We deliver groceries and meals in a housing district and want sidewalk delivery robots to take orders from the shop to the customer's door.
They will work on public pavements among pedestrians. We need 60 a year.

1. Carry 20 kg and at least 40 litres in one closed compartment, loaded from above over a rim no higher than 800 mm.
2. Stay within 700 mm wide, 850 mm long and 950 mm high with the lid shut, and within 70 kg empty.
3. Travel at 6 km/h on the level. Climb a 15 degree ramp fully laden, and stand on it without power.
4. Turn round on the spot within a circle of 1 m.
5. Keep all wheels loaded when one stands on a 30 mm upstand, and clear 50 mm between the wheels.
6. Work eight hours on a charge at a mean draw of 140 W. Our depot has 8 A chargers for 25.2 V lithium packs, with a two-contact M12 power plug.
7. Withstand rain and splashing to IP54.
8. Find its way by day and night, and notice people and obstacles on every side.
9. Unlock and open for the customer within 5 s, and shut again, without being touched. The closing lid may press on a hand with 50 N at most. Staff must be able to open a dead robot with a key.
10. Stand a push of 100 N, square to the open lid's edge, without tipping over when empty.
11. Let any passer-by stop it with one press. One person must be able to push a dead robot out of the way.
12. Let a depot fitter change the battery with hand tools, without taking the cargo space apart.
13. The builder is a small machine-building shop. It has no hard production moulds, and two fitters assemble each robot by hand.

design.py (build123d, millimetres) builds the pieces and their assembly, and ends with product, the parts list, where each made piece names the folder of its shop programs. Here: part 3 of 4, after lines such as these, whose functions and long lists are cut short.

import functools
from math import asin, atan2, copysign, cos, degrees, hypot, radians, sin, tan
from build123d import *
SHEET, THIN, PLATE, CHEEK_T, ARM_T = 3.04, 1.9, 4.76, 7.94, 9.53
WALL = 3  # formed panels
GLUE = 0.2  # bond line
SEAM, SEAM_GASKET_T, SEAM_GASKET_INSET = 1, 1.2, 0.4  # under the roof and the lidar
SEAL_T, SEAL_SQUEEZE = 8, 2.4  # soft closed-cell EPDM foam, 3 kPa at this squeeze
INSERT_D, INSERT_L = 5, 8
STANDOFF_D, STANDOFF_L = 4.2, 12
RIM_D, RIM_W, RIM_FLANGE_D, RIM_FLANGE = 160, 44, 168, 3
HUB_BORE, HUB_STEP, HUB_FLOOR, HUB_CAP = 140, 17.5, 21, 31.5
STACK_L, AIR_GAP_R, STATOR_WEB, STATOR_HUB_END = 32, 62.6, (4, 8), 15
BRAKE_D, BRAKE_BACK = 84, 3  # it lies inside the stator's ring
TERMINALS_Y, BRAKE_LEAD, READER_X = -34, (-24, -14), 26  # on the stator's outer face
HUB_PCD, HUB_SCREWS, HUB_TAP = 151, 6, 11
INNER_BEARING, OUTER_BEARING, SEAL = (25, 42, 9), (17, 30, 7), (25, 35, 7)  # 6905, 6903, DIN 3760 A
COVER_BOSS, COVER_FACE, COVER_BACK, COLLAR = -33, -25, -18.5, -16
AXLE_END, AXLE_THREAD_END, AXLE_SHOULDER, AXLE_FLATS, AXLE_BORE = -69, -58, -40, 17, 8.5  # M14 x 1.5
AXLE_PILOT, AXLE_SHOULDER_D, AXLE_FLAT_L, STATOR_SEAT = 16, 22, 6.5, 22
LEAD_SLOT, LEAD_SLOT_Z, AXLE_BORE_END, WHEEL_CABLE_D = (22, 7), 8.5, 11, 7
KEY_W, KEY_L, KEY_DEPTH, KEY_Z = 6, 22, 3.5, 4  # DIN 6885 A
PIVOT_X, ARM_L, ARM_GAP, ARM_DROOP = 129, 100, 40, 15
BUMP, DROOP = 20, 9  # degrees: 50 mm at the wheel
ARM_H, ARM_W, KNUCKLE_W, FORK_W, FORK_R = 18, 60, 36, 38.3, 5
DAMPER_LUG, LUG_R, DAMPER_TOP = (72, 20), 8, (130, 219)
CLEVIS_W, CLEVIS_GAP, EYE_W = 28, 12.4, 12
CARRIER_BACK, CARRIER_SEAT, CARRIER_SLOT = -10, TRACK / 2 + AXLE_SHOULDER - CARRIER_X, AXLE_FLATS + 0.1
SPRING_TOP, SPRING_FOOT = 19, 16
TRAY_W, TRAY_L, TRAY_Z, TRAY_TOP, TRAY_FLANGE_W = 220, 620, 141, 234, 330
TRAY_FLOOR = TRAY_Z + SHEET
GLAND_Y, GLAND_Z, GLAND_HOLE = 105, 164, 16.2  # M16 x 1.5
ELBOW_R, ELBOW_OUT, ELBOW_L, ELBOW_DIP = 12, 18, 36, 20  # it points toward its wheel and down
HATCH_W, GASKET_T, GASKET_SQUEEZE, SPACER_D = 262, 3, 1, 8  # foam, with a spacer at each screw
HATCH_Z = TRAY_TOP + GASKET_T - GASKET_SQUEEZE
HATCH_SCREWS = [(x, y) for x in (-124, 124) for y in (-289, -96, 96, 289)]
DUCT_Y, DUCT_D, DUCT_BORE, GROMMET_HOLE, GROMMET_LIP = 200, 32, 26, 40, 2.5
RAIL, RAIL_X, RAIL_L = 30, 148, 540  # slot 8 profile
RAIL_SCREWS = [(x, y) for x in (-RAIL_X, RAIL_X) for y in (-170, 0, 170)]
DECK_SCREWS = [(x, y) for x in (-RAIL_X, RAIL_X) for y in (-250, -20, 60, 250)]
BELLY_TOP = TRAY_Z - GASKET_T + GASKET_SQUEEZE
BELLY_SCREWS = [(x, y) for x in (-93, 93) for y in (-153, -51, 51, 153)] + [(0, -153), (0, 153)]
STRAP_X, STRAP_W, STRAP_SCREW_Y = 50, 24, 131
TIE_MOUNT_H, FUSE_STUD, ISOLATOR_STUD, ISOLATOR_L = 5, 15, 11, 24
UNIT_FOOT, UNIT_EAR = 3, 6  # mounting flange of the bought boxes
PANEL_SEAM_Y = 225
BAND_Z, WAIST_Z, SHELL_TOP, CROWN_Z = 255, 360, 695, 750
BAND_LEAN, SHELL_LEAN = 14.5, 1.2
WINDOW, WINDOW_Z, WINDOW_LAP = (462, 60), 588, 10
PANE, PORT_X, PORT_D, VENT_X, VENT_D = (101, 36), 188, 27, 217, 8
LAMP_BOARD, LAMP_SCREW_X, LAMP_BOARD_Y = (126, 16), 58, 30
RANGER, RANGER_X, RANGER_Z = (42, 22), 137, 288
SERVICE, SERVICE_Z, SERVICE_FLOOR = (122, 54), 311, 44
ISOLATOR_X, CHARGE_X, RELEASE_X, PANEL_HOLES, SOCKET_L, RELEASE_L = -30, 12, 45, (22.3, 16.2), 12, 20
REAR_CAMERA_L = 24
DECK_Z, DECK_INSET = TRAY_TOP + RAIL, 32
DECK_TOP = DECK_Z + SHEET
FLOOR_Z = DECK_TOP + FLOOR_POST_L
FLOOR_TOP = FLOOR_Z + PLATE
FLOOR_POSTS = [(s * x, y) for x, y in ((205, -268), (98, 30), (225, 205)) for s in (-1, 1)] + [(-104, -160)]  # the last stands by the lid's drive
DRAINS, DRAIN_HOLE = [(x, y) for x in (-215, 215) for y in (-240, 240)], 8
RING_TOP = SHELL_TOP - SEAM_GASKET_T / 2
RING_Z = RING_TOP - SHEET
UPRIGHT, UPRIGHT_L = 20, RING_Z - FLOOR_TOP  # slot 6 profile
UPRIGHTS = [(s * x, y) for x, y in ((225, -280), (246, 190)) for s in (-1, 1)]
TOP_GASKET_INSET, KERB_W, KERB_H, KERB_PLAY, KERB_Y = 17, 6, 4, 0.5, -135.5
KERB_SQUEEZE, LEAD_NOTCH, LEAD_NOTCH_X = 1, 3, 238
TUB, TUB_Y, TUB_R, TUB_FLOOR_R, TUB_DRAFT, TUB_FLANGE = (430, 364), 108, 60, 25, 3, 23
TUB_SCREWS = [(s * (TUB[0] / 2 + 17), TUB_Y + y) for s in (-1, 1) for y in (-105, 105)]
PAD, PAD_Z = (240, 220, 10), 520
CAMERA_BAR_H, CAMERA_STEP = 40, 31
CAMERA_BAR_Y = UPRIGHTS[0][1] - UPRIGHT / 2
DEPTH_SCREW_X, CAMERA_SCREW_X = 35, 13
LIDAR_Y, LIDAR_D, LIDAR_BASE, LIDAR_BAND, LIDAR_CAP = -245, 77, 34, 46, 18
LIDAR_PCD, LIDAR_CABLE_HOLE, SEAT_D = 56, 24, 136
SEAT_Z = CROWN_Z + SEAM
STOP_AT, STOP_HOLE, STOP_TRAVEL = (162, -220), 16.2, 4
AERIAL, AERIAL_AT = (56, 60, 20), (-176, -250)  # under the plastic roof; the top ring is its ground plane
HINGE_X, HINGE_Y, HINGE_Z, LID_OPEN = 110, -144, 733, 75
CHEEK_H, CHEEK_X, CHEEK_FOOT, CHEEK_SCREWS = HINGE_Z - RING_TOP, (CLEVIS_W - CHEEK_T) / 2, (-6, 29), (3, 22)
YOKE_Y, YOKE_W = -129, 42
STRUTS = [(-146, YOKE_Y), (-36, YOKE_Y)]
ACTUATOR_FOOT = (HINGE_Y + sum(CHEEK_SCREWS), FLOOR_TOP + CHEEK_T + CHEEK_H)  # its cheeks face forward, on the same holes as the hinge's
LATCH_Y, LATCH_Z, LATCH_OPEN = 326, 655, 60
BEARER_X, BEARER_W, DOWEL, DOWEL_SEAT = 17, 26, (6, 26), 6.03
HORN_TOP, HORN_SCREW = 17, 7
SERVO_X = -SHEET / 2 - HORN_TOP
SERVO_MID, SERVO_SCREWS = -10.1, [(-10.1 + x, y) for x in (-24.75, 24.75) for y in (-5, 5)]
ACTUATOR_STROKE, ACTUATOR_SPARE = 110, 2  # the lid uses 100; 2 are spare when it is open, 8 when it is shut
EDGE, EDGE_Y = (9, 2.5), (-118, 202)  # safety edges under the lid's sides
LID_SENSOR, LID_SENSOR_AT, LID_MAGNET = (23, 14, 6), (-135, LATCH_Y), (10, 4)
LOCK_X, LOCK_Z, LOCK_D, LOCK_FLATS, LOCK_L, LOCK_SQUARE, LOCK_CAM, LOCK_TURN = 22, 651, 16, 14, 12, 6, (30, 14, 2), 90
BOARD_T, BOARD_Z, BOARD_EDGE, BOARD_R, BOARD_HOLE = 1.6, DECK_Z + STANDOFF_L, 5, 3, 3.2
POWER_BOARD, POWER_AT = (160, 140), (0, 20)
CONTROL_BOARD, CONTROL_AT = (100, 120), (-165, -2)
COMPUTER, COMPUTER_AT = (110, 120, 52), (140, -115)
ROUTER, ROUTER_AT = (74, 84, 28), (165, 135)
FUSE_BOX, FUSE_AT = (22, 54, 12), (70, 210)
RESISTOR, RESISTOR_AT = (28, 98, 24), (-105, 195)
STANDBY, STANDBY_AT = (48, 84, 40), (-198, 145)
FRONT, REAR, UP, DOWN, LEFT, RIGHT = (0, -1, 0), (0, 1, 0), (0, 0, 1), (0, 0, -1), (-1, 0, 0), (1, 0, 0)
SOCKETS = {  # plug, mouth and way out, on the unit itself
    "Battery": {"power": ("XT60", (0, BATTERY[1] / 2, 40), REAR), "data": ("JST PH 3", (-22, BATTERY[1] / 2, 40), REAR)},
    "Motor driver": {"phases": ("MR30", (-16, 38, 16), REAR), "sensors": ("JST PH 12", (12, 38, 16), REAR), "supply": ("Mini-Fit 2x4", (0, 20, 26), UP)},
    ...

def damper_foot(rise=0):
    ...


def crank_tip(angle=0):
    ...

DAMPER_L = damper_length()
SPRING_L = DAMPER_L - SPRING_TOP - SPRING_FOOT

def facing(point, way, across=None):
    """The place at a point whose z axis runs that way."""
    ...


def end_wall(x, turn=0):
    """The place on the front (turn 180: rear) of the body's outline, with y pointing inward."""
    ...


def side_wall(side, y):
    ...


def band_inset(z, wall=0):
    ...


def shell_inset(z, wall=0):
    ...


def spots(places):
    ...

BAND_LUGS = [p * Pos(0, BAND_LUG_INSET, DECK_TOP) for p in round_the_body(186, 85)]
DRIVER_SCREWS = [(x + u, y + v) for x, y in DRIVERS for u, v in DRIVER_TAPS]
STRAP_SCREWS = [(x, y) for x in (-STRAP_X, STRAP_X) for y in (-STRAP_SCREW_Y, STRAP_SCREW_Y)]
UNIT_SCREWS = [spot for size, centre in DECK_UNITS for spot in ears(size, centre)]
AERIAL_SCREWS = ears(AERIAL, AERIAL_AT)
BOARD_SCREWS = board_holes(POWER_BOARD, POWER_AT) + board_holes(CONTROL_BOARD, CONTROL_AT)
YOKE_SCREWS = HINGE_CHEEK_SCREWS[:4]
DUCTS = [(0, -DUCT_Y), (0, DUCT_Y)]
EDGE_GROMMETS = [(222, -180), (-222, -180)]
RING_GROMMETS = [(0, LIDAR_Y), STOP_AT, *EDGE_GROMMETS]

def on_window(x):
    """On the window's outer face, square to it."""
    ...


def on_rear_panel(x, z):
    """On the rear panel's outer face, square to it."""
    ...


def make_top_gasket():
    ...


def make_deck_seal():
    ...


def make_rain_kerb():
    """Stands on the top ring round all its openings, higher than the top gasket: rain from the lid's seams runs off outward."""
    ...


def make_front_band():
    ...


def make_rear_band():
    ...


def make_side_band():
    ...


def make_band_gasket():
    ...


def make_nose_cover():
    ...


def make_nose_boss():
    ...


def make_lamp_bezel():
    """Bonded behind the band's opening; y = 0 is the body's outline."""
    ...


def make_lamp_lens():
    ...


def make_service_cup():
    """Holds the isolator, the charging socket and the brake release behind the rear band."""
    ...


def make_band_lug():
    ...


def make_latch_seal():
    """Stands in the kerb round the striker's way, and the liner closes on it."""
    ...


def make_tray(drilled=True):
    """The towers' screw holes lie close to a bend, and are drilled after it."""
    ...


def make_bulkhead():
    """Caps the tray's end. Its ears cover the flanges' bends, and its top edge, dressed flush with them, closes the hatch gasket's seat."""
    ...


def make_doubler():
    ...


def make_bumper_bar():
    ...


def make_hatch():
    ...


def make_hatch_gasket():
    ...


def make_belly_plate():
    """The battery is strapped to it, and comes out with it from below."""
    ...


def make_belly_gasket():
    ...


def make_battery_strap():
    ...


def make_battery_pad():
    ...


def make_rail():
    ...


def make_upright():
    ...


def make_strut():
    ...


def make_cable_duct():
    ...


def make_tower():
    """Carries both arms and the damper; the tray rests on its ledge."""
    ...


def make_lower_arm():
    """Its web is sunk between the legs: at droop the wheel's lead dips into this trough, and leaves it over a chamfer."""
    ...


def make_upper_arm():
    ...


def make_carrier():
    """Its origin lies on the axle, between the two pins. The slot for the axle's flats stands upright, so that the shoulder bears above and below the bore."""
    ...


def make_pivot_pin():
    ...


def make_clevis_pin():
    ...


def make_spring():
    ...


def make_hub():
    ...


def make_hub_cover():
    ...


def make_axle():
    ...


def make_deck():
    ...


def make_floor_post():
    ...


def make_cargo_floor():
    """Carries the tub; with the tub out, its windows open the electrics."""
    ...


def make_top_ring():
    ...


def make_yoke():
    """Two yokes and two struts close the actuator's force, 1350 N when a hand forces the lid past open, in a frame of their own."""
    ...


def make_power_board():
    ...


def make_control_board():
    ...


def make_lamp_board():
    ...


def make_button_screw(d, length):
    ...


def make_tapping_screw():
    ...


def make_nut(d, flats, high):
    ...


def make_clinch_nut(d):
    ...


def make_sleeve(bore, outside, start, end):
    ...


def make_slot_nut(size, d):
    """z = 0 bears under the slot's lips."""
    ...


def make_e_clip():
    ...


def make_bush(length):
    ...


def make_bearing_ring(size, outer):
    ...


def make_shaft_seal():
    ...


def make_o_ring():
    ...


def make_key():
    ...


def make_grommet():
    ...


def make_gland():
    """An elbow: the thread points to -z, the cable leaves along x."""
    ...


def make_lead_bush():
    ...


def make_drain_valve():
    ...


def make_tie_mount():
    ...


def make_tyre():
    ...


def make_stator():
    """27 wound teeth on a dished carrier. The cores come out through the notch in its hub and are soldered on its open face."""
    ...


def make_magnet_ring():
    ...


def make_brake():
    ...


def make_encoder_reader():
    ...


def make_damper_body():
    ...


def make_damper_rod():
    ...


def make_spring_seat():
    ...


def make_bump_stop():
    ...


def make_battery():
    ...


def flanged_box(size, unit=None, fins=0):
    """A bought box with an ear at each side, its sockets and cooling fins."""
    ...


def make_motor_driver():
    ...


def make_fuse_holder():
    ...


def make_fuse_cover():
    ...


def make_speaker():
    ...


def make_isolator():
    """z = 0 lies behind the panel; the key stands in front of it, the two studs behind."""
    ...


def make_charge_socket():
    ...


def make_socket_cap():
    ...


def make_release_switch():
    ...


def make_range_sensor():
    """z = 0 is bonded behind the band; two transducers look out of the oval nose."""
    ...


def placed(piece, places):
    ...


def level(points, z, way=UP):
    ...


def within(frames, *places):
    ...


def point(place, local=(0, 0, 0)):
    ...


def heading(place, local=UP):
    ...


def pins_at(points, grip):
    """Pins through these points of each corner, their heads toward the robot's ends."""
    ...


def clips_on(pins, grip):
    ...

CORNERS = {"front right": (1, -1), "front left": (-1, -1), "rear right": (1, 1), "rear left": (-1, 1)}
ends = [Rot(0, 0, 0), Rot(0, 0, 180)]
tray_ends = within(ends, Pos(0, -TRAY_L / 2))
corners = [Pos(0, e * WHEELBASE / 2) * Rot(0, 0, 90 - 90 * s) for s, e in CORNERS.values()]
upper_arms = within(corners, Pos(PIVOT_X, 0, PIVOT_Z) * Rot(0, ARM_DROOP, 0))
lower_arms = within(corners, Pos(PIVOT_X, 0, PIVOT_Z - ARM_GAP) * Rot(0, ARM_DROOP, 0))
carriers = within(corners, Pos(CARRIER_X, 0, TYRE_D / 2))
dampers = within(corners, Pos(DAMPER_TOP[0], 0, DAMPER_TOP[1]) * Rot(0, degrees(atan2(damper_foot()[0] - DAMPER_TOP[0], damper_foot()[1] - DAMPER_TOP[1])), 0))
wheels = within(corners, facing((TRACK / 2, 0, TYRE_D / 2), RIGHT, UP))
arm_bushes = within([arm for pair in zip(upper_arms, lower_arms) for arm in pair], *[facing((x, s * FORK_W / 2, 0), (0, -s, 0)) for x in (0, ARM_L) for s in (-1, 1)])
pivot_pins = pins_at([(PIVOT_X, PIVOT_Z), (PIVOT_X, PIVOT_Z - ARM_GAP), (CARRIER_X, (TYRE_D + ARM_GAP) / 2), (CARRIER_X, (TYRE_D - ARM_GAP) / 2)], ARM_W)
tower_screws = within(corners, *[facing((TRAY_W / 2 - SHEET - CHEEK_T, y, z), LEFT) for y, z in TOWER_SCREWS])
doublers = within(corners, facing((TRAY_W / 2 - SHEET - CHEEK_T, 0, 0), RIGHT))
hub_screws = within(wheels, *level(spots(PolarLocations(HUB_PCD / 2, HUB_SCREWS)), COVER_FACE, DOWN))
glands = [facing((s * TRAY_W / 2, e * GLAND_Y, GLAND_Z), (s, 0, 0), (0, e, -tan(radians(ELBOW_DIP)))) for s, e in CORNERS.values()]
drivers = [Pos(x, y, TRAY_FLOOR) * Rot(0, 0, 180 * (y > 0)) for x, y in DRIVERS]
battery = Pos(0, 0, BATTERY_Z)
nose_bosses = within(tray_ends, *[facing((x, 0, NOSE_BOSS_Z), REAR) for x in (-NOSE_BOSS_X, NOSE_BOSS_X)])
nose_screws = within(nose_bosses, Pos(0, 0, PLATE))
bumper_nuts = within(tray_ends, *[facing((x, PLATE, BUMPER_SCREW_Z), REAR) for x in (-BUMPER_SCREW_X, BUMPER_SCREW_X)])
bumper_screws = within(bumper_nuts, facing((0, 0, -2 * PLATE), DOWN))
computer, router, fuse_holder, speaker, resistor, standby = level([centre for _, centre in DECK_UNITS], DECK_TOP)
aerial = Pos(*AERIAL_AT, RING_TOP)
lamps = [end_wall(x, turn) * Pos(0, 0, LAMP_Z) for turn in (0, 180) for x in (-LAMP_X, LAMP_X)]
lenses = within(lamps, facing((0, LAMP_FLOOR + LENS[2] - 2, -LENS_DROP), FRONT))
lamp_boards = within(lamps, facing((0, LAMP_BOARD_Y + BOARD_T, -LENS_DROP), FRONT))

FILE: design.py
lamp_screws = within(lamp_boards, *level([(-LAMP_SCREW_X, 0), (LAMP_SCREW_X, 0)], 0, DOWN))
rangers = [wall * Pos(0, band_inset(RANGER_Z, WALL + bond), RANGER_Z) * Rot(90 + BAND_LEAN, 0, 0)
           for wall, bond in [(end_wall(x, turn), 0.45) for turn in (0, 180) for x in (-RANGER_X, RANGER_X)] + [(side_wall(side, 0), GLUE) for side in (1, -1)]]
seams = [side_wall(side, y) * side_wall(1, 0).inverse() for side in (1, -1) for y in (-PANEL_SEAM_Y - 0.8, PANEL_SEAM_Y + 0.8)]
safety_edges = [side_wall(side, sum(EDGE_Y) / 2) * Pos(0, 0, RING_TOP + SEAM_GASKET_T) for side in (1, -1)]
lid_sensor = Pos(*LID_SENSOR_AT, RING_Z)
lock, rear_camera = on_rear_panel(LOCK_X, LOCK_Z), on_rear_panel(0, WINDOW_Z)
service_cup = end_wall(0, 180) * Pos(0, 0, SERVICE_Z)
isolator = service_cup * facing((ISOLATOR_X, SERVICE_FLOOR + WALL, 0), FRONT)
charge_socket = service_cup * facing((CHARGE_X, SERVICE_FLOOR, 0), FRONT)
release_switch = service_cup * facing((RELEASE_X, SERVICE_FLOOR, 0), FRONT)
depth_camera = facing((0, CAMERA_BAR_Y - SHEET - CAMERA_STEP, WINDOW_Z), FRONT)
corner_cameras = [facing((x, CAMERA_BAR_Y - SHEET, WINDOW_Z), FRONT) for x in (-PORT_X, PORT_X)]
camera_screws = (within([depth_camera], *level([(-DEPTH_SCREW_X, 0), (DEPTH_SCREW_X, 0)], -SHEET, DOWN))
                 + within(corner_cameras, *level([(-CAMERA_SCREW_X, 0), (CAMERA_SCREW_X, 0)], -SHEET, DOWN)))
bar_screws = [facing((x, CAMERA_BAR_Y - SHEET, WINDOW_Z), FRONT) for x, _ in UPRIGHTS[:2]]
hinges = [facing((x, HINGE_Y, HINGE_Z), RIGHT) for x in (-HINGE_X, HINGE_X)]
actuator_foot, crank_eye = facing((-HINGE_X, *ACTUATOR_FOOT), RIGHT), facing((-HINGE_X, *crank_tip()), RIGHT)
actuator = Pos(-HINGE_X, *ACTUATOR_FOOT) * Rot(degrees(atan2(ACTUATOR_FOOT[0] - crank_tip()[0], crank_tip()[1] - ACTUATOR_FOOT[1])), 0, 0)
hinge_bushes = within(hinges, *[facing((0, 0, s * ARM_T / 2), (0, 0, s)) for s in (-1, 1)])
clevis_pins = pins_at([DAMPER_TOP, damper_foot()], CLEVIS_W) + within([*hinges, actuator_foot, crank_eye], Pos(0, 0, CLEVIS_W / 2))
cheeks = within([*hinges, actuator_foot * Rot(0, 180, 0)], *[Pos(0, 0, s * CHEEK_X - CHEEK_T / 2) for s in (-1, 1)])
latch_bearer = facing((BEARER_X, LATCH_Y, LATCH_Z), RIGHT)
servo = facing((SERVO_X, LATCH_Y, LATCH_Z), RIGHT, UP)
servo_screws = within([servo], *level(SERVO_SCREWS, 2.5))
claw_screws = within([servo], *level([(0, -HORN_SCREW), (0, HORN_SCREW)], HORN_TOP + SHEET))
tub_pads = [Pos(0, TUB_Y, RING_TOP) * Rot(0, 0, 90 * k) * Pos(0, -TUB[1 - k % 2] / 2 - WALL) * Rot(90 + TUB_DRAFT, 0, 0) * Pos(0, PAD_Z - RING_TOP) for k in range(4)]
tub_pads.append(facing((0, TUB_Y, FLOOR_TOP + PAD[2]), DOWN, REAR))
lidar = Pos(0, LIDAR_Y, SEAT_Z + SHEET)
lidar_screws = within([lidar], *level([(-LIDAR_PCD / 2, 0), (LIDAR_PCD / 2, 0)], -SHEET, DOWN))
stop_button = Pos(*STOP_AT, CROWN_Z)


# Wiring

LINK_WIRES = [("+24V", "AWG22 red", 0.6), ("GND", "AWG22 black", 2.1), ("VLID", "AWG22 orange", 1.5), ("CANH", "AWG22 yellow", 0.05), ("CANL", "AWG22 green", 0.05),
              ("ENABLE1", "AWG22 white", 0.01), ("ENABLE2", "AWG22 grey", 0.01), ("STOPPED", "AWG22 blue", 0.01), ("MID_SENSE", "AWG22 violet", 0.01), ("BUS_SENSE", "AWG22 brown", 0.01)]
LINK_NETS = [net for net, _, _ in LINK_WIRES]
STOP_NETS = ["ARMED", "STOP1", "ARMED", "STOP2"]
CAN_WIRES = [("CANH", "AWG26 yellow", 0.05), ("CANL", "AWG26 green", 0.05), ("GND", "AWG26 black", 0.05)]
RANGER_COLOURS = ("red", "black", "white", "blue")
MAIN_AMPS = 29
DECK_TIES = {"drive 1": (15, -115, REAR), "drive 2": (-15, -115, REAR), "drive 3": (50, 120, REAR), "drive 4": (-50, 120, REAR), "battery tie": (20, 145, REAR),
             "battery data": (-75, 120, REAR), "charger 1": (-28, 240, REAR), "charger 2": (-22, 130, REAR), "can 1": (-62, -125, RIGHT), "can 2": (45, -140, RIGHT),
             "audio 1": (45, -75, RIGHT), "audio 2": (-45, -65, RIGHT), "audio 3": (-185, -85, RIGHT), "right 1": (105, -15, RIGHT), "right 2": (180, -15, RIGHT),
             "front 0": (-150, -160, REAR), "front 1": (-135, -270, RIGHT), "front 2": (-30, -270, RIGHT), "front 3": (100, -270, RIGHT),
             "rear 1": (-135, 270, RIGHT), "rear 2": (-30, 270, RIGHT), "rear 3": (100, 270, RIGHT), "side 1": (-146, 150, REAR),
             "stop 1": (-45, -205, REAR), "stop 2": (-88, -95, REAR), "lid": (-124, -125, REAR), "release 1": (-62, 225, REAR), "release 2": (-116, 90, REAR),
             "aerial tie": (200, 35, REAR), "camera 1": (104, 195, REAR), "camera 2": (104, 95, REAR)}
FLOOR_TIES = {"floor": (130, -265, RIGHT), "floor 1": (-110, -88, RIGHT), "floor 2": (0, -88, RIGHT), "floor 3": (105, -88, RIGHT)}
RING_TIES = {"ring 1": (-105, 313, RIGHT), "ring 2": (-218, 291, (1, -1, 0)), "ring 3": (165, -98, RIGHT), "ring 4": (20, -96, RIGHT), "ring 5": (-125, -96, RIGHT)}
tie_mounts = {name: facing((x, y, z), way, along) for ties, z, way in ((DECK_TIES, DECK_TOP, UP), (FLOOR_TIES, FLOOR_TOP, UP), (RING_TIES, RING_Z, DOWN))
              for name, (x, y, along) in ties.items()}
TRAY_WIRED, DECK_FITTED, BANDS_ON, FRAME_BUILT = "Belly screw-10", "Unit screw-12", "@rear band", "Upright screw-8"


def ranger_nets(k):
    return ["+5V", "GND", f"TRIG{k}", f"ECHO{k}"]


def band_nets(k):
    """What the k-th lamp and range sensor take from the control board."""
    return ["+12V", "FRONT_LAMP" if k < 3 else "REAR_LAMP", *ranger_nets(k)]


def plug_in(copy, place, socket):
    plug, mouth, way = SOCKETS[copy.rpartition("-")[0]][socket]
    return {"on": copy, "by": plug, "at": point(place, mouth), "out": heading(place, way), "row": heading(place * facing(mouth, way), RIGHT)}


def on_board(board, ref):
    return {"board": f"{board} board-1", "ref": ref}


def terminal(copy, by, place, at, out, **more):
    return {"on": copy, "by": by, "at": point(place, at), "out": heading(place, out), **more}


def four_lugs(place, z):
    """The terminals of a switch with two contacts."""
    return {str(n): point(place, (x, y, z)) for n, (x, y) in enumerate(spots(GridLocations(7, 7, 2, 2)), 1)}


def tie_mount(name):
    return f"Tie mount-{list(tie_mounts).index(name) + 1}"


def mount_ties(d, *names, **more):
    """Ties on adhesive mounts, round a bundle d across."""
    return {name: {"tie": tie_mount(name), "at": point(tie_mounts[name], (0, 0, TIE_MOUNT_H + d / 2 + 0.1)),
                   "along": heading(tie_mounts[name], RIGHT), **more} for name in names}


def upright_tie(k, way, d, z):
    return {"tie": f"Upright-{k}", "at": point(facing((*UPRIGHTS[k - 1], z), way), (0, 0, (UPRIGHT + d) / 2 + 0.1)), "along": UP}


def strut_tie(d, z):
    return {"tie": "Strut-1", "at": [STRUTS[0][0] - (UPRIGHT + d) / 2 - 0.1, YOKE_Y, z], "along": UP}


def straight(a, b, wires):
    """Wires from each pin of one plug to the same pin of the other."""
    return [[net, f"{a}.{pin}", f"{b}.{pin}", size, amps] for pin, (net, size, amps) in enumerate(wires, 1)]


def ranger_wires(k, first):
    return [[net, f"board.{first + n}", f"ranger{k}.{n + 1}", f"AWG26 {colour}", 0.03] for n, (net, colour) in enumerate(zip(ranger_nets(k), RANGER_COLOURS))]


def wheel_lead(k, s, e):
    """One round, filled cable with a screen about its signal cores. Its jacket is potted in the axle behind the bush, and ends inside the gland; the housings go on last."""
    wheel, gland, driver, z = wheels[k - 1], glands[k - 1], f"Motor driver-{k}", STATOR_WEB[1] + 5
    wires = [(f"PHASE_{phase}", f"motor.{n}", f"phases.{n}", f"AWG16 PTFE {colour}", 12) for n, (phase, colour) in enumerate(zip("UVW", ("brown", "black", "grey")), 1)]
    signals = [("HALL_5V", "motor.4", "red"), ("HALL_GND", "motor.5", "black"), ("HALL_U", "motor.6", "yellow"), ("HALL_V", "motor.7", "green"), ("HALL_W", "motor.8", "blue"),
               ("ENC_5V", "encoder.1", "pink"), ("ENC_GND", "encoder.2", "black"), ("ENC_A", "encoder.3", "white"), ("ENC_B", "encoder.4", "grey"),
               ("WINDING_HEAT", "motor.9", "violet"), ("BRAKE+", "brake.1", "orange"), ("BRAKE-", "brake.2", "brown")]
    wires += [(net, end, f"sensors.{n}", f"AWG28 PTFE {colour}", 0.25 if "BRAKE" in net else 0.03) for n, (net, end, colour) in enumerate(signals, 1)]
    return {
        "name": f"Wheel lead {k}", "after": f"Encoder reader-{k}",
        "ends": {"motor": terminal(f"Stator-{k}", "solder", wheel, (0, TERMINALS_Y, z), REAR, row=UP, pitch=2.54),
                 "brake": terminal(f"Brake-{k}", "lead", wheel, (*BRAKE_LEAD, BRAKE_BACK), UP),
                 "encoder": terminal(f"Encoder reader-{k}", "solder", wheel, (READER_X, -8, z), FRONT, row=UP, pitch=1.27),
                 "bore": {"on": f"Axle-{k}", "by": "strip", "at": point(wheel, (0, 0, -20)), "along": heading(wheel)},
                 "elbow": {"on": f"Gland-{k}", "by": "strip", "at": point(gland, (ELBOW_R + 4, 0, ELBOW_OUT)), "along": heading(gland, RIGHT), "after": "Driver screw-8"},
                 **{name: {**plug_in(driver, drivers[k - 1], name), "fitted_in_place": True, "after": "Driver screw-8"} for name in ("phases", "sensors")}},
        "holds": {"notch": {"by": "glue", "on": f"Stator-{k}", "at": point(wheel, (0, -13, z - 1.5)), "along": heading(wheel, REAR)},
                  "axle": {"by": f"Lead bush-{k}", "at": point(wheel, (0, 0, AXLE_END + 3)), "along": heading(wheel), "after": f"Lead bush-{k}"},
                  "gland": {"by": f"Gland-{k}", "at": point(gland, (ELBOW_L - 5, 0, ELBOW_OUT)), "along": heading(gland, RIGHT), "after": "Driver screw-8"}},
        "runs": [["motor", 21, "notch"], ["brake", 38, point(wheel, (-14, -22, z)), "notch"], ["encoder", 45, point(wheel, (14, -23, z)), "notch"], ["notch", 38, "bore"],
                 ["bore", 46, "axle", 176, [s * 162, e * 225, 122], "gland", 15, "elbow"],
                 *[["elbow", length, point(gland), [s * 91, e * 125, GLAND_Z], plug] for plug, length in (("phases", 140 - 10 * s * e), ("sensors", 145 + 5 * s * e))]],
        "wires": [wire for n, (net, start, end, size, amps) in enumerate(wires, 1) for wire in ([net, start, f"bore.{n}", size, amps], [net, f"elbow.{n}", end, size, amps])],
        "cables": [{"kind": "3x1.5 + 12x0.08 screened PUR robot cable", "d": WHEEL_CABLE_D, "from": "bore", "to": "elbow",
                    "cores": [[net, str(n), str(n), size, amps] for n, (net, _, _, size, amps) in enumerate(wires, 1)]}]}


def drive_supply(k, s, e):
    tie, x, y = f"drive {k}", s * 6, e * (DUCT_Y - 5)
    return {"name": f"Drive supply {k}", "after": TRAY_WIRED,
            "ends": {"board": {**on_board("Power", f"J{k + 1}"), "after": DECK_FITTED, "keyed": "the four outlets are alike; each driver has its own address"},
                     "driver": {**plug_in(f"Motor driver-{k}", drivers[k - 1], "supply"), "keyed": "numbered label"}},
            "holds": mount_ties(6, tie, after=DECK_FITTED),
            "runs": [{"via": ["driver", 225 + 5 * e, [x, y, 228], [x, y, 272], [DECK_TIES[tie][0] * 0.7, e * 168, 296],
                              tie, 185 if e > 0 else 120, [DECK_TIES[tie][0], -32 + e * 25, 322], "board"], "cover": "twisted"}],
            "wires": straight("board", "driver", [*[(f"DRIVE{k}", "AWG18 silicone red", 4)] * 2, ("CANH", "AWG24 yellow", 0.05), ("RELEASE", "AWG24 orange", 0.5),
                                                  *[("GND", "AWG18 silicone black", 4)] * 2, ("CANL", "AWG24 green", 0.05)])}


def band_harness(end, ref, near, far, way):
    """Two lamps and two range sensors; the near pair is on the control board's side."""
    ties, plugs, wires = [f"{end} {n}" for n in (1, 2, 3)], {"board": {**on_board("Control", ref), "keyed": "each reaches only its own socket"}}, []
    for first, k in zip((0, 6), sorted((near, far))):
        nets = band_nets(k)
        plugs |= {f"lamp{k}": {"board": f"Lamp board-{k}", "ref": "J1"}, f"ranger{k}": plug_in(f"Range sensor-{k}", rangers[k - 1], "io")}
        wires += [[nets[0], f"board.{first + 1}", f"lamp{k}.1", "AWG26 orange", 0.15], [f"{nets[1]}>LAMP", f"board.{first + 2}", f"lamp{k}.2", "AWG26 brown", 0.15]]
        wires += ranger_wires(k, first + 3)
    return {"name": f"{end.title()} band", "after": BANDS_ON, "ends": plugs, "holds": mount_ties(4, *ties, *[step for step in way if isinstance(step, str)]),
            "runs": [["board", *way, ties[0], 110, ties[1], 135, ties[2]],
                     *[run for tie, k in ((ties[0], near), (ties[2], far)) for run in ([tie, 90, f"lamp{k}"], [tie, 70, f"ranger{k}"])]], "wires": wires}


harnesses = [
    *[harness(k, s, e) for k, (s, e) in enumerate(CORNERS.values(), 1) for harness in (wheel_lead, drive_supply)],
    {"name": "Battery", "after": TRAY_WIRED,
     "ends": {"battery": {**plug_in("Battery-1", battery, "power"), "keyed": "pins here, sockets at the board"},
              "board": {**on_board("Power", "J1"), "after": BANDS_ON},
              "fuse": terminal("Main fuse-1", "ring M5", fuse_holder, (0, -FUSE_STUD, FUSE_BOX[2]), LEFT, row=UP, after=DECK_FITTED),
              "isolator": terminal("Isolator-1", "ring M5", isolator, (ISOLATOR_STUD, 0, -ISOLATOR_L), REAR, row=FRONT, after=BANDS_ON)},
     "holds": {"fork": {"at": [3, DUCT_Y + 6, 268], "along": UP}, **mount_ties(9.2, "battery tie", after=BANDS_ON)},
     "runs": [["battery", 175, [8, 175, 162], [3, DUCT_Y + 6, 185], [3, DUCT_Y + 6, 226], "fork", 80, [22, 204, 294], "fuse"], ["fork", 120, [8, 192, 312], "battery tie", 115, [20, 100, 326], "board"],
              ["isolator", 185, [14, 260, 338], [20, 200, 322], "battery tie"]],
     "wires": [["PACK", "battery.2", "fuse.1", "AWG12 silicone red", MAIN_AMPS], ["VBAT", "isolator.1", "board.2", "AWG12 silicone red", MAIN_AMPS],
               ["GND", "battery.1", "board.1", "AWG12 silicone black", MAIN_AMPS]]},
    {"name": "Fuse link", "after": BANDS_ON,
     "ends": {"fuse": terminal("Main fuse-1", "ring M5", fuse_holder, (0, FUSE_STUD, FUSE_BOX[2]), REAR, row=UP),
              "isolator": terminal("Isolator-1", "ring M5", isolator, (-ISOLATOR_STUD, 0, -ISOLATOR_L), LEFT, row=FRONT)},
     "runs": [["fuse", 75, "isolator"]], "wires": straight("fuse", "isolator", [("FUSED", "AWG12 silicone red", MAIN_AMPS)])},
    {"name": "Battery data", "after": TRAY_WIRED, "ends": {"battery": plug_in("Battery-1", battery, "data"), "board": {**on_board("Power", "J10"), "after": DECK_FITTED}},
     "holds": mount_ties(2.2, "battery data", after=DECK_FITTED), "wires": straight("battery", "board", CAN_WIRES),
     "runs": [{"via": ["battery", 330, [-18, 168, 158], [-8, DUCT_Y - 8, 185], [-7, DUCT_Y + 5, 226], [-7, DUCT_Y + 5, 274], [-55, 180, 290], "battery data", 65, "board"], "cover": "twisted"}]},
    {"name": "Charger", "after": BANDS_ON,
     "ends": {"socket": terminal("Charge socket-1", "solder", charge_socket, (0, 0, -16), DOWN, row=RIGHT, pitch=6), "board": on_board("Power", "J6")},
     "holds": mount_ties(5.8, "charger 1", "charger 2"), "runs": [["socket", 80, "charger 1", 115, "charger 2", 75, "board"]],
     "wires": straight("socket", "board", [("GND", "AWG16 silicone black", 8), ("CHARGE", "AWG16 silicone red", 8)])},
    {"name": "Braking resistor", "after": DECK_FITTED,
     "ends": {"resistor": terminal("Braking resistor-1", "lead", resistor, (0, -RESISTOR[1] / 2, 16), FRONT), "board": {**on_board("Power", "J12"), "keyed": "sockets here, pins for the charger"}},
     "runs": [{"via": ["resistor", 150, [-80, 85, 312], "board"], "cover": "twisted"}],
     "wires": straight("resistor", "board", [("DUMP_LOW", "AWG16 silicone white", 11.3), ("DUMP", "AWG16 silicone red", 11.3)])},
    {"name": "Brake release", "after": BANDS_ON,
     "ends": {"key": terminal("Release switch-1", "solder", release_switch, (0, 0, -RELEASE_L - 4), DOWN, pins=four_lugs(release_switch, -RELEASE_L - 4)),
              "standby": plug_in("Standby battery-1", standby, "io"), "board": on_board("Power", "J11")},
     "holds": mount_ties(4, "release 1", "release 2"),
     "runs": [["key", 90, "release 1", 170, [-68, 150, 273], [-105, 128, 273], "release 2", 75, "board"], ["standby", 80, "release 2"]],
     "wires": [["+24V", "board.1", "key.1", "AWG22 red", 0.15], ["ARMED", "board.2", "key.2", "AWG22 white", 0.15], ["RELEASE", "board.3", "key.4", "AWG22 orange", 2],
               ["STANDBY", "standby.3", "key.3", "AWG22 violet", 2], ["GND", "board.4", "standby.2", "AWG22 black", 2], ["+24V", "board.5", "standby.1", "AWG22 red", 0.05]]},
    {"name": "Board link", "after": DECK_FITTED, "ends": {"power": on_board("Power", "J8"), "control": on_board("Control", "J1")},
     "runs": [{"via": ["power", 70, "control"], "cover": "twisted"}], "wires": straight("power", "control", LINK_WIRES)},
    {"name": "Computer supply", "after": DECK_FITTED, "ends": {"board": on_board("Power", "J9"), "computer": plug_in("Computer-1", computer, "power")},
     "runs": [{"via": ["board", 105, "computer"], "cover": "twisted"}], "wires": straight("board", "computer", [("COMPUTER", "AWG20 red", 2.6), ("GND", "AWG20 black", 2.6)])},
    {"name": "Computer CAN", "after": DECK_FITTED, "ends": {"board": on_board("Control", "J6"), "computer": plug_in("Computer-1", computer, "can")},
     "holds": mount_ties(2.2, "can 1", "can 2"), "wires": straight("board", "computer", CAN_WIRES),
     "runs": [{"via": ["board", 150, "can 1", 113, "can 2", 45, "computer"], "cover": "twisted"}]},
    {"name": "Sides and speaker", "after": BANDS_ON,
     "ends": {"computer": plug_in("Computer-1", computer, "audio"), "speaker": plug_in("Speaker-1", speaker, "audio"), "board": on_board("Control", "J9"),
              **{f"ranger{k}": plug_in(f"Range sensor-{k}", rangers[k - 1], "io") for k in (5, 6)}},
     "holds": mount_ties(3.4, "audio 1", "audio 2", "audio 3", "right 1", "right 2"),
     "runs": [["computer", 55, "audio 1", 95, "audio 2", 150, "audio 3", 70, "speaker"], ["audio 3", 90, "board"], ["board", 50, "ranger6"],
              ["audio 1", 95, [78, -58, 274], [88, -45, 274], "right 1", 80, "right 2", 75, "ranger5"]],
     "wires": [*straight("computer", "speaker", [("AUDIO+", "AWG26 white", 0.6), ("AUDIO-", "AWG26 grey", 0.6)]), *ranger_wires(5, 1), *ranger_wires(6, 5)]},
    {"name": "Router", "after": DECK_FITTED, "ends": {"computer": plug_in("Computer-1", computer, "router"), "router": plug_in("Router-1", router, "lan")},
     "runs": [["computer", 110, "router"]], "cables": [{"kind": "Cat6", "d": 4, "from": "computer", "to": "router", "amps": 0.15}]},
    band_harness("front", "J2", 1, 2, [125, "front 0", 135, [-165, -245, 276]]),
    band_harness("rear", "J3", 4, 3, [120, "side 1", 145, [-165, 245, 276]]),

    {"name": "Rear camera", "after": "@rear panel",
     "ends": {"camera": terminal("Rear camera-1", "lead", rear_camera, (0, -10, 6 - REAR_CAMERA_L), FRONT), "computer": plug_in("Computer-1", computer, "rear")},
     "holds": {"panel": {"by": "tape", "on": "Rear panel-1", "at": point(on_rear_panel(50, 460), (0, 0, -WALL - 2.2)), "along": [1, 0, -1.5]}, **mount_ties(4, "camera 1", "camera 2")},
     "runs": [["camera", 135, "panel", 295, [122, 292, FLOOR_TOP], [112, 245, 295], "camera 1", 105, "camera 2", 135, "computer"]],
     "cables": [{"kind": "USB cable", "d": 4, "from": "camera", "to": "computer", "amps": 0.2}]},
    {"name": "Cameras and lidar", "after": FRAME_BUILT,
     "ends": {**{f"{name} port": {**plug_in("Computer-1", computer, name), "keyed": "told apart by serial number"} for name in ("left", "depth", "right", "lidar")},
              "left": plug_in("Corner camera-1", corner_cameras[0], "usb"), "right": plug_in("Corner camera-2", corner_cameras[1], "usb"),
              "depth": plug_in("Depth camera-1", depth_camera, "usb"), "lidar": plug_in("Lidar base-1", lidar, "lan")},
     "holds": {"fork": {"at": [170, -226, FLOOR_Z - 3], "along": UP}, "low": upright_tie(2, REAR, 9.6, 440), "high": upright_tie(2, REAR, 9.6, 500),
               **{name: {"tie": "Camera bar-1", "at": [x, CAMERA_BAR_Y + 2.1, WINDOW_Z - 12], "along": RIGHT} for name, x in (("bar 1", 120), ("bar 2", -90))}},
     "runs": [*[[f"{name} port", length, "fork"] for name, length in (("left", 122), ("depth", 108), ("right", 98), ("lidar", 96))], ["fork", 118, "low", 62, "high"],
              ["high", 135, [205, -238, 570], "right"], ["high", 300, [170, -255, 570], [40, -270, 592], "depth"],
              ["high", 150, [185, -270, 555], "bar 1", 215, "bar 2", 135, [-165, -245, 584], "left"],
              ["high", 400, [215, -255, 610], [130, -250, 640], [35, -245, 645], [0, LIDAR_Y, 690], "lidar"]],
     "cables": [*[{"kind": "USB cable", "d": 4, "from": f"{name} port", "to": name, "amps": 0.7} for name in ("left", "depth", "right")],
                {"kind": "Cat6", "d": 4, "from": "lidar port", "to": "lidar", "amps": 0.3}]},
    {"name": "Stop button", "after": FRAME_BUILT,
     "ends": {"board": on_board("Power", "J7"),
              "button": terminal("Stop switch-1", "spade 2.8", stop_button, (0, 0, -29), DOWN, pins=four_lugs(stop_button, -29))},
     "holds": {**mount_ties(4, "stop 1", "stop 2", "floor"), **{name: upright_tie(2, LEFT, 4, z) for name, z in (("low", 405), ("middle", 520), ("high", 635))}},
     "runs": [{"via": ["board", 105, [-80, -45, 305], "stop 2", 130, [-68, -150, 285], "stop 1", 262, [-15, -258, 325], [35, -265, FLOOR_TOP + 8],
                       "floor", 110, "low", 118, "middle", 118, "high", 150, "button"], "cover": "yellow sleeve"}],
     "wires": straight("board", "button", [(net, f"AWG24 {colour}", 0.05) for net, colour in zip(STOP_NETS, ("red", "white", "orange", "blue"))])},
    {"name": "Edges and aerial", "after": "Safety edge-2",
     "ends": {**{f"edge{k}": terminal(f"Safety edge-{k}", "lead", side_wall(side, EDGE_Y[0] + 3), (0, shell_inset(SHELL_TOP, SEAM_GASKET_INSET) + EDGE[0], RING_TOP + 2.6), REAR)
                 for k, side in enumerate((1, -1), 1)},
              "aerial": terminal("Aerial-1", "lead", aerial, (-15, AERIAL[1] / 2, 14), REAR), "router": plug_in("Router-1", router, "aerial"), "board": on_board("Control", "J8")},
     "holds": {**mount_ties(2.2, "ring 3", "ring 4", "ring 5"), **mount_ties(2.8, "floor 1", "floor 2", "floor 3", "aerial tie"),
               **{f"kerb {k}": {"by": "glue", "on": "Rain kerb-1", "at": [side * LEAD_NOTCH_X, KERB_Y, RING_TOP + KERB_H + 1.1], "along": REAR} for k, side in enumerate((1, -1), 1)},
               **{name: strut_tie(4.4, z) for name, z in (("high", 620), ("middle", 525), ("low", 430))}},
     "runs": [["edge1", 38, "kerb 1", 165, [*EDGE_GROMMETS[0], RING_Z], [205, -125, 678], "ring 3", 150, "ring 4", 150, "ring 5", 100, "high"],
              ["edge2", 38, "kerb 2", 165, [-224, -174, RING_Z], "high"], ["aerial", 190, [-205, -190, 716], [-222, -183, RING_Z], "high"],
              ["high", 97, "middle", 97, "low", 185, [-180, -118, FLOOR_Z], "board"],
              ["low", 110, [-150, -98, 382], "floor 1", 115, "floor 2", 110, "floor 3", 225, [175, -60, FLOOR_Z], "aerial tie", 48, "router"]],
     "wires": [[net, f"edge{k}.{n}", f"board.{2 * k + n - 2}", f"AWG26 {colour}", 0.01] for k in (1, 2) for n, (net, colour) in enumerate(((f"EDGE{k}", "white"), ("GND", "black")), 1)],
     "cables": [{"kind": "coax RG174", "d": 2.8, "from": "aerial", "to": "router", "amps": 0.02}]},
    {"name": "Lid actuator", "after": "Clevis clip-11", "ends": {"actuator": terminal("Actuator-1", "lead", actuator, (38, -22, 30), FRONT), "board": on_board("Control", "J4")},
     "holds": mount_ties(4.6, "lid"), "runs": [{"via": ["actuator", 270, [-58, -176, 412], [-52, -178, 330], [-100, -185, 285], "lid", 85, "board"], "cover": "sleeve"}],
     "wires": straight("actuator", "board", [("LID1", "AWG22 flex red", 1.2), ("LID2", "AWG22 flex black", 1.2), ("+3V3", "AWG26 flex white", 0.01),
                                             ("LID_ANGLE", "AWG26 flex blue", 0.01), ("GND", "AWG26 flex yellow", 0.01)])},
    {"name": "Latch servo", "after": FRAME_BUILT,
     "ends": {"servo": terminal("Latch servo-1", "lead", servo, (SERVO_MID + 20.2, 0, -22), RIGHT),
              "sensor": terminal("Lid sensor-1", "lead", lid_sensor, (-LID_SENSOR[0] / 2, 0, -3), LEFT), "board": on_board("Control", "J5")},
     "holds": {**mount_ties(4.4, "ring 1", "ring 2"), **{name: upright_tie(3, REAR, 4.4, z) for name, z in (("low", 404), ("middle", 522), ("high", 640))}},
     "runs": [{"via": ["servo", 78, [-55, 321, 677], "ring 1", 130, "ring 2", 130, "high", 120, "middle", 120,
                       "low", 235, [-222, 195, FLOOR_TOP + 8], [-200, 160, FLOOR_Z - 3], [-195, 90, 330], "board"], "cover": "twisted"}, ["sensor", 90, "ring 2"]],
     "wires": [*straight("servo", "board", [("GND", "AWG22 brown", 0.5), ("SERVO_5V", "AWG22 red", 0.5), ("LATCH", "AWG26 orange", 0.01), ("CLAW_ANGLE", "AWG26 white", 0.01)]),
               *[[net, f"sensor.{n}", f"board.{n + 4}", f"AWG26 {colour}", 0.01] for n, (net, colour) in enumerate((("+5V", "red"), ("GND", "black"), ("LID_HOME", "blue")), 1)]]},
]


# Words for the product's description

def copies(name, first, last=None):
    """copies("Pin", 4) is Pin-1 to Pin-4; copies("Pin", 3, 4) the last two of them."""
    return [f"{name}-{n}" for n in (range(1, first + 1) if last is None else range(first, last + 1))]


def share(name, k, each):
    """The copies that belong to the k-th of several like units."""
    return copies(name, each * (k - 1) + 1, each * k)


def numbered(k, *names):
    return [f"{name}-{k}" for name in names]


def put(names, way=None, travel=40):
    step = {"put": [names] if isinstance(names, str) else names}
    return {**step, "from": list(way), "travel": travel} if way else step


def led_in(name, *moves):
    return {"put": [name], "path": [list(move) for move in moves]}


def along_axis(names, places, travel=30, way=UP):
    """One step for each copy, from the way that its own axis points."""
    return [put(name, heading(places[int(name.rpartition("-")[2]) - 1], way), travel) for name in names]


def group(name, *steps):
    return {"group": name, "steps": list(steps)}


def joined(names, to, how):
    return [[name, to, how] for name in names]


def thread(male, d, pitch, z0, z1, at=(0, 0)):
    return {"male": male, "d": d, "pitch": pitch, "from": [*at, z0], "to": [*at, z1]}


def made(material, finish, *names):
    return {name: {"folder": name.lower().replace(" ", "_"), "material": material, "finish": finish} for name in names}


def standard(kind, *names, finish="stainless steel"):
    return {name: {"bought": kind, "finish": finish} for name in names}


def unit(kind, material, finish, grams, *threads):
    return {"bought": kind, "material": material, "finish": finish, "grams": grams, **({"threads": list(threads)} if threads else {})}


def corner_bodies(k, name):
    return {
        f"{name} upper arm": [f"Upper arm-{k}", *share("Arm bush", 2 * k - 1, 4), *numbered(2 * k, "Clevis pin", "Clevis clip")],
        f"{name} lower arm": [f"Lower arm-{k}", *share("Arm bush", 2 * k, 4)],
        f"{name} carrier": [*numbered(k, "Carrier", "Axle", "Axle nut", "Lead bush", "Key", "Stator", "Brake", "Encoder reader", "Inner bearing inner ring", "Outer bearing inner ring"),
                            *share("Pivot pin", 2 * k, 2), *share("Pivot clip", 2 * k, 2)],
        f"{name} wheel": [*numbered(k, "Hub", "Hub cover", "Tyre", "Magnet ring", "Brake lining", "Encoder ring", "Shaft seal", "Cover O-ring",
                                    "Inner bearing outer ring", "Outer bearing outer ring"), *share("Hub screw", k, HUB_SCREWS)],
        f"{name} damper": numbered(k, "Damper body", "Spring"),
        f"{name} damper rod": numbered(k, "Damper rod", "Spring seat", "Bump stop"),
    }


def corner_joints(k, name):
    axis, damper = heading(corners[k - 1], FRONT), dampers[k - 1]

    def hinge(joint, on, moves, place, **more):
        return {"name": f"{name} {joint}", "type": "hinge", "on": on, "moves": f"{name} {moves}", "at": point(place), "axis": axis, **more}

    return [
        hinge("suspension", "body", "upper arm", upper_arms[k - 1], range=[-DROOP, BUMP], holds_by="load"),
        hinge("knuckle", f"{name} upper arm", "carrier", carriers[k - 1] * Pos(0, 0, ARM_GAP / 2)),
        hinge("lower pivot", "body", "lower arm", lower_arms[k - 1]),
        hinge("damper eye", "body", "damper", damper),
        {"name": f"{name} damper", "type": "slide", "on": f"{name} damper", "moves": f"{name} damper rod", "at": point(damper, (0, 0, DAMPER_L / 2)), "axis": heading(damper)},
        hinge("wheel", f"{name} carrier", "wheel", wheels[k - 1], axis=list(RIGHT)),
    ]


def corner_joins(k):
    pairs = [("Stator", "Axle", "glue"), ("Brake", "Axle", "glue"), ("Bump stop", "Damper rod", "press"),
             ("Inner bearing outer ring", "Hub cover", "press"), ("Outer bearing outer ring", "Hub", "press"), ("Shaft seal", "Hub cover", "press"), ("Tyre", "Hub", "glue"),
             ("Lead bush", "Axle", "press"), ("Magnet ring", "Hub", "glue"), ("Encoder ring", "Hub", "glue"), ("Encoder reader", "Stator", "glue"), ("Brake lining", "Hub cover", "glue")]
    return [*[[*numbered(k, a, b), how] for a, b, how in pairs],
            *joined(share("Arm bush", 2 * k - 1, 4), f"Upper arm-{k}", "press"), *joined(share("Arm bush", 2 * k, 4), f"Lower arm-{k}", "press")]


def corner_steps(k):
    out, back = heading(wheels[k - 1]), heading(wheels[k - 1], DOWN)
    return [
        group(f"hub {k}", put(f"Hub-{k}"), put(numbered(k, "Outer bearing inner ring", "Outer bearing outer ring"), back, 60),
              put(f"Encoder ring-{k}", back, 60), put(f"Magnet ring-{k}", back, 60), put(f"Tyre-{k}", back, 60)),
        group(f"cover {k}", put(f"Hub cover-{k}"), put(f"Shaft seal-{k}", out), put(numbered(k, "Inner bearing inner ring", "Inner bearing outer ring"), out),
              put(f"Brake lining-{k}", out), put(f"Cover O-ring-{k}", out)),
        group(f"wheel {k}", put(f"Axle-{k}"), put(f"Key-{k}", heading(wheels[k - 1], REAR)), put(f"Brake-{k}", out, 60), put(f"Stator-{k}", out, 60), put(f"Encoder reader-{k}", out),
              put(f"@hub {k}", out, 70), put(f"@cover {k}", back, 70), put(share("Hub screw", k, HUB_SCREWS), back), put(f"Carrier-{k}", back, 50), put(f"Axle nut-{k}", back),
              put(f"Lead bush-{k}", back)),
        group(f"upper arm {k}", put(f"Upper arm-{k}"), *along_axis(share("Arm bush", 2 * k - 1, 4), arm_bushes, 12)),
        group(f"lower arm {k}", put(f"Lower arm-{k}"), *along_axis(share("Arm bush", 2 * k, 4), arm_bushes, 12)),
        group(f"damper {k}", put(numbered(k, "Damper body", "Damper rod", "Bump stop")), put(f"Spring-{k}", heading(dampers[k - 1]), 100),
              led_in(f"Spring seat-{k}", heading(dampers[k - 1], (0, 0, -1.6)), heading(dampers[k - 1], (0, -40, 0)))),
        put(f"@damper {k}", out, 60), put(f"@lower arm {k}", out, 120), put(f"@upper arm {k}", heading(upper_arms[k - 1], RIGHT), 120), put(f"@wheel {k}", out, 60),
        *along_axis(share("Pivot pin", k, 4), pivot_pins, 75), *along_axis(share("Clevis pin", k, 2), clevis_pins, 36),
        *along_axis(share("Pivot clip", k, 4), pivot_pins, 11, LEFT), *along_axis(share("Clevis clip", k, 2), clevis_pins, 11, LEFT),
    ]


def lamp_steps(k, lens):
    behind = heading(lamps[k - 1], REAR)
    return [put(f"Lamp bezel-{k}", behind), put(lens, behind), put(f"Lamp board-{k}", behind), put(share("Lamp screw", k, 2), behind),
            put(f"Range sensor-{k}", heading(ends[(k - 1) // 2], REAR))]


def lug_steps(kind, first, last, way):
    """Each lug takes its insert and is screwed to the frame, which so is the jig in which the skin is bonded to it."""
    return [step for k in range(first, last + 1) for step in (
        group(f"{kind} lug {k}", put(f"{kind} lug-{k}"), put(f"{kind} insert-{k}", -Vector(way))), put(f"@{kind} lug {k}", way))]


def strip_steps(name, k):
    return [put(strip, way) for strip, way in zip(share(name, k, 2), (FRONT, REAR))]


BANDS = ["Front band-1", "Rear band-1", "Side band-1", "Side band-2"]
PANELS = ["Front panel-1", "Rear panel-1", "Side panel-1", "Side panel-2"]
BLACK, WHITE, DARK, ANODISED = "#20252e paint", "#ececea paint", "#26282c paint", "black anodised"
MOTOR = f"outer-rotor frameless hub motor {HUB_BORE} x {STACK_L}, 24 V, 280 W, 14 N m at 12 A, 15 pole pairs, Hall sensors, thermistor"
BRAKE = f"flat spring-applied brake 8 N m, 24 V, 12 W to open and 3 W to hold, {BRAKE_D} x 22"
ENCODER = "magnetic ring encoder 60, 4096 lines"
DAMPER = "oil damper for a coil-over spring, 100 between eyes, stroke 27, with a cellular polyurethane bump stop"
ACTUATOR = f"electric linear actuator 24 V, 300 N, 25 mm/s, stroke {ACTUATOR_STROKE}, IP66, steep screw that back-drives at 200 N, with potentiometer, end switches and fork"
SERVO = "servo standard 55 g, metal gears, 1 N m, 5 V, with position output and disc horn"
LOCK = f"cam lock {LOCK_D} x {LOCK_L}, cam {LOCK_CAM[0]}, quarter turn, IP65"
FUSE_HOLDER = "MIDI fuse holder with cover and fuse 30 A 58 V"
LIDAR = "3D lidar, 32 channels, 77 x 98, PoE 12 W, IP67, sealing at its foot"
STOP = "emergency stop button 16 mm, twist release, 2 NC, IP65"

if __name__ == "__main__":
    vents = [on_window(-VENT_X), on_window(VENT_X)]
    panes = [Pos(0, WALL / 2 + sunk) * on_window(x) * Pos(0, 0, -WALL / 2) for x, sunk in ((0, 0.7), (-PORT_X, 0), (PORT_X, 0))]
    assembly = Compound(children=[
        Pos() * make_tray(),  # Tray-1
        *placed(make_bulkhead(), within(tray_ends, facing((0, PLATE, 0), FRONT))),  # Bulkhead
        *placed(make_doubler(), doublers),  # Doubler
        *placed(make_clinch_nut(4), level(HATCH_SCREWS, TRAY_TOP - SHEET, DOWN) + level(BELLY_SCREWS, TRAY_FLOOR)),  # Tray nut
        *placed(make_clinch_nut(5), level(STRAP_SCREWS, BELLY_TOP - SHEET, DOWN)),  # Strap nut
        *placed(make_clinch_nut(5), bumper_nuts),  # Bumper nut
        *placed(make_bumper_bar(), within(tray_ends, facing((0, 0, TRAY_Z), FRONT))),  # Bumper bar
        *placed(make_button_screw(5, 12), bumper_screws),  # Bumper screw
        *placed(make_nose_cover(), tray_ends),  # Nose cover
        *placed(make_nose_boss(), nose_bosses),  # Nose boss
        *placed(make_sleeve(4, INSERT_D, -INSERT_L, 0), nose_bosses),  # Nose insert
        *placed(make_button_screw(4, 12), nose_screws),  # Nose screw
        *placed(make_gland(), glands),  # Gland
        *placed(make_nut(16, 20, 4), within(glands, Pos(0, 0, -SHEET - 4))),  # Gland nut
        *placed(make_tower(), corners),  # Tower
        *placed(make_button_screw(6, 20), tower_screws),  # Tower screw
        *placed(make_upper_arm(), upper_arms),  # Upper arm
        *placed(make_lower_arm(), lower_arms),  # Lower arm
        *placed(make_bush(10), arm_bushes),  # Arm bush
        *placed(make_pivot_pin(), pivot_pins),  # Pivot pin
        *placed(make_e_clip(), clips_on(pivot_pins, ARM_W)),  # Pivot clip
        *placed(make_clevis_pin(), clevis_pins),  # Clevis pin
        *placed(make_e_clip(), clips_on(clevis_pins, CLEVIS_W)),  # Clevis clip
        *placed(make_damper_body(), dampers),  # Damper body
        *placed(make_damper_rod(), dampers),  # Damper rod
        *placed(make_spring(), within(dampers, Pos(0, 0, SPRING_TOP))),  # Spring
        *placed(make_spring_seat(), within(dampers, Pos(0, 0, SPRING_TOP + SPRING_L))),  # Spring seat
        *placed(make_bump_stop(), within(dampers, Pos(0, 0, SPRING_TOP + SPRING_L))),  # Bump stop
        *placed(make_carrier(), carriers),  # Carrier
        *placed(make_axle(), wheels),  # Axle
        *placed(make_nut(14, 21, 7), within(carriers, facing((CARRIER_BACK, 0, 0), LEFT))),  # Axle nut
        *placed(make_lead_bush(), within(wheels, Pos(0, 0, AXLE_END))),  # Lead bush
        *placed(make_key(), within(wheels, facing((0, STATOR_SEAT / 2 - KEY_DEPTH, KEY_Z), REAR, UP))),  # Key
        *placed(make_stator(), wheels),  # Stator
        *placed(make_magnet_ring(), wheels),  # Magnet ring
        *placed(make_brake(), wheels),  # Brake
        *placed(make_sleeve(60, BRAKE_D, COVER_BACK, COVER_BACK + 1.5), wheels),  # Brake lining
        *placed(make_encoder_reader(), wheels),  # Encoder reader
        *placed(make_sleeve(44, 60, HUB_FLOOR - 2, HUB_FLOOR), wheels),  # Encoder ring
        *placed(make_bearing_ring(INNER_BEARING, False), within(wheels, Pos(0, 0, COVER_FACE))),  # Inner bearing inner ring
        *placed(make_bearing_ring(INNER_BEARING, True), within(wheels, Pos(0, 0, COVER_FACE))),  # Inner bearing outer ring
        *placed(make_bearing_ring(OUTER_BEARING, False), within(wheels, Pos(0, 0, HUB_FLOOR))),  # Outer bearing inner ring
        *placed(make_bearing_ring(OUTER_BEARING, True), within(wheels, Pos(0, 0, HUB_FLOOR))),  # Outer bearing outer ring
        *placed(make_shaft_seal(), within(wheels, Pos(0, 0, COVER_BOSS))),  # Shaft seal
        *placed(make_o_ring(), within(wheels, Pos(0, 0, 1.15 - RIM_W / 2))),  # Cover O-ring
        *placed(make_hub(), wheels),  # Hub
        *placed(make_hub_cover(), wheels),  # Hub cover
        *placed(make_button_screw(4, 12), hub_screws),  # Hub screw
        *placed(make_tyre(), wheels),  # Tyre
        *placed(make_motor_driver(), drivers),  # Motor driver
        *placed(make_button_screw(4, 10), level(DRIVER_SCREWS, TRAY_Z, DOWN)),  # Driver screw
        Pos(0, 0, BELLY_TOP - SHEET) * make_belly_plate(),  # Belly plate-1
        Pos(0, 0, BELLY_TOP) * make_belly_gasket(),  # Belly gasket-1
        *placed(make_button_screw(4, 12), level(BELLY_SCREWS, BELLY_TOP - SHEET, DOWN)),  # Belly screw
        Pos(0, 0, BELLY_TOP) * make_battery_pad(),  # Battery pad-1
        battery * make_battery(),  # Battery-1
        *placed(make_battery_strap(), level([(-STRAP_X, 0), (STRAP_X, 0)], BELLY_TOP)),  # Battery strap
        *placed(make_button_screw(5, 8), level(STRAP_SCREWS, BELLY_TOP + THIN)),  # Strap screw
        Pos(0, 0, TRAY_TOP) * make_hatch_gasket(),  # Hatch gasket-1
        Pos(0, 0, HATCH_Z) * make_hatch(),  # Hatch-1
        *placed(make_button_screw(4, 12), level(HATCH_SCREWS, HATCH_Z + SHEET)),  # Hatch screw
        *placed(make_sleeve(4.3, SPACER_D, 0, GASKET_T - GASKET_SQUEEZE), level(HATCH_SCREWS, TRAY_TOP) + level(BELLY_SCREWS, BELLY_TOP)),  # Gasket spacer
        *placed(make_grommet(), level(DUCTS, HATCH_Z) + level(DUCTS, DECK_Z) + level(RING_GROMMETS, RING_Z)),  # Grommet
        *placed(make_rail(), [facing((x, -RAIL_L / 2, TRAY_TOP + RAIL / 2), REAR) for x in (-RAIL_X, RAIL_X)]),  # Rail
        *placed(make_slot_nut(RAIL, 6), level(RAIL_SCREWS, TRAY_TOP + 2.2, DOWN)),  # Lower slot nut
        *placed(make_slot_nut(RAIL, 6), level(DECK_SCREWS, DECK_Z - 2.2)),  # Upper slot nut
        *placed(make_button_screw(6, 10), level(RAIL_SCREWS, TRAY_TOP - SHEET, DOWN)),  # Rail screw
        *placed(make_button_screw(6, 10), level(DECK_SCREWS, DECK_TOP)),  # Deck screw
        Pos(0, 0, DECK_Z) * make_deck(),  # Deck-1
        Pos(0, 0, DECK_Z - SEAL_T) * make_deck_seal(),  # Deck seal-1
        *placed(make_clinch_nut(4), level(UNIT_SCREWS, DECK_Z, DOWN)),  # Deck nut
        *placed(make_drain_valve(), level(DRAINS, DECK_Z)),  # Drain valve
        *placed(make_sleeve(3, STANDOFF_D, 0, STANDOFF_L), level(BOARD_SCREWS, DECK_Z)),  # Standoff
        *placed(make_cable_duct(), level(DUCTS, DECK_TOP + GROMMET_LIP)),  # Cable duct
        Pos(*POWER_AT, BOARD_Z) * make_power_board(),  # Power board-1
        Pos(*CONTROL_AT, BOARD_Z) * make_control_board(),  # Control board-1
        *placed(make_button_screw(3, 8), level(BOARD_SCREWS, BOARD_Z + BOARD_T)),  # Board screw
        computer * flanged_box(COMPUTER, "Computer", 13),  # Computer-1
        router * flanged_box(ROUTER, "Router"),  # Router-1
        fuse_holder * make_fuse_holder(),  # Main fuse-1
        fuse_holder * make_fuse_cover(),  # Fuse cover-1
        speaker * make_speaker(),  # Speaker-1
        resistor * flanged_box(RESISTOR),  # Braking resistor-1
        standby * flanged_box(STANDBY, "Standby battery"),  # Standby battery-1
        *placed(make_button_screw(4, 8), level(UNIT_SCREWS, DECK_TOP + UNIT_FOOT)),  # Unit screw
        *placed(make_tie_mount(), tie_mounts.values()),  # Tie mount
        Pos() * make_front_band(),  # Front band-1
        ends[1] * make_rear_band(),  # Rear band-1
        *placed(make_side_band(), ends),  # Side band
        *placed(make_band_gasket(), seams),  # Band gasket
        *placed(make_band_lug(), BAND_LUGS),  # Band lug
        *placed(make_sleeve(4, INSERT_D, -INSERT_L, 0), level(spots(BAND_LUGS), DECK_TOP, DOWN)),  # Band insert
        *placed(make_button_screw(4, 10), level(spots(BAND_LUGS), DECK_Z, DOWN)),  # Band screw
        *placed(make_lamp_bezel(), lamps),  # Lamp bezel
        *placed(make_lamp_lens(), lenses[:2]),  # Lamp lens
        *placed(make_lamp_lens(), lenses[2:]),  # Tail lens
        *placed(make_lamp_board(), lamp_boards),  # Lamp board
        *placed(make_tapping_screw(), lamp_screws),  # Lamp screw
        *placed(make_range_sensor(), rangers),  # Range sensor
        service_cup * make_service_cup(),  # Service cup-1
        isolator * make_isolator(),  # Isolator-1
        isolator * Pos(0, 0, WALL) * make_nut(22, 27, 5),  # Isolator nut-1
        charge_socket * make_charge_socket(),  # Charge socket-1
        charge_socket * Pos(0, 0, -WALL - 2.8) * make_nut(16, 19, 2.8),  # Charge socket nut-1
        charge_socket * Pos(0, 0, SOCKET_L) * make_socket_cap(),  # Socket cap-1
        release_switch * make_release_switch(),  # Release switch-1
        release_switch * Pos(0, 0, -WALL - 3) * make_nut(16, 19, 3),  # Release nut-1
        *placed(make_floor_post(), level(FLOOR_POSTS, DECK_TOP)),  # Floor post
        *placed(make_button_screw(5, 12), level(FLOOR_POSTS, DECK_Z, DOWN) + level(FLOOR_POSTS, FLOOR_TOP)),  # Post screw
        Pos(0, 0, FLOOR_Z) * make_cargo_floor(),  # Cargo floor-1
        *placed(make_upright(), level(UPRIGHTS, FLOOR_TOP)),  # Upright
        *placed(make_button_screw(5, 12), level(UPRIGHTS, FLOOR_Z, DOWN) + level(UPRIGHTS, RING_TOP)),  # Upright screw
        *placed(make_yoke(), [Pos(0, 0, FLOOR_TOP), Pos(0, 0, RING_Z - CHEEK_T)]),  # Yoke
        *placed(make_strut(), level(STRUTS, FLOOR_TOP + CHEEK_T)),  # Strut
        *placed(make_button_screw(5, 20), level(STRUTS, FLOOR_Z, DOWN) + level(STRUTS, RING_TOP)),  # Strut screw
        *placed(make_button_screw(4, 20), level(YOKE_SCREWS, FLOOR_Z, DOWN) + level(YOKE_SCREWS, RING_Z - CHEEK_T, DOWN)),  # Yoke screw
        Pos(0, 0, RING_Z) * make_top_ring(),  # Top ring-1
        Pos(0, 0, RING_TOP) * make_top_gasket(),  # Top gasket-1
        Pos(0, 0, RING_TOP) * make_rain_kerb(),  # Rain kerb-1
        Pos(0, 0, RING_TOP) * make_latch_seal(),  # Latch seal-1
        *placed(make_clinch_nut(4), level(TUB_SCREWS + AERIAL_SCREWS, RING_Z, DOWN)),  # Ring nut
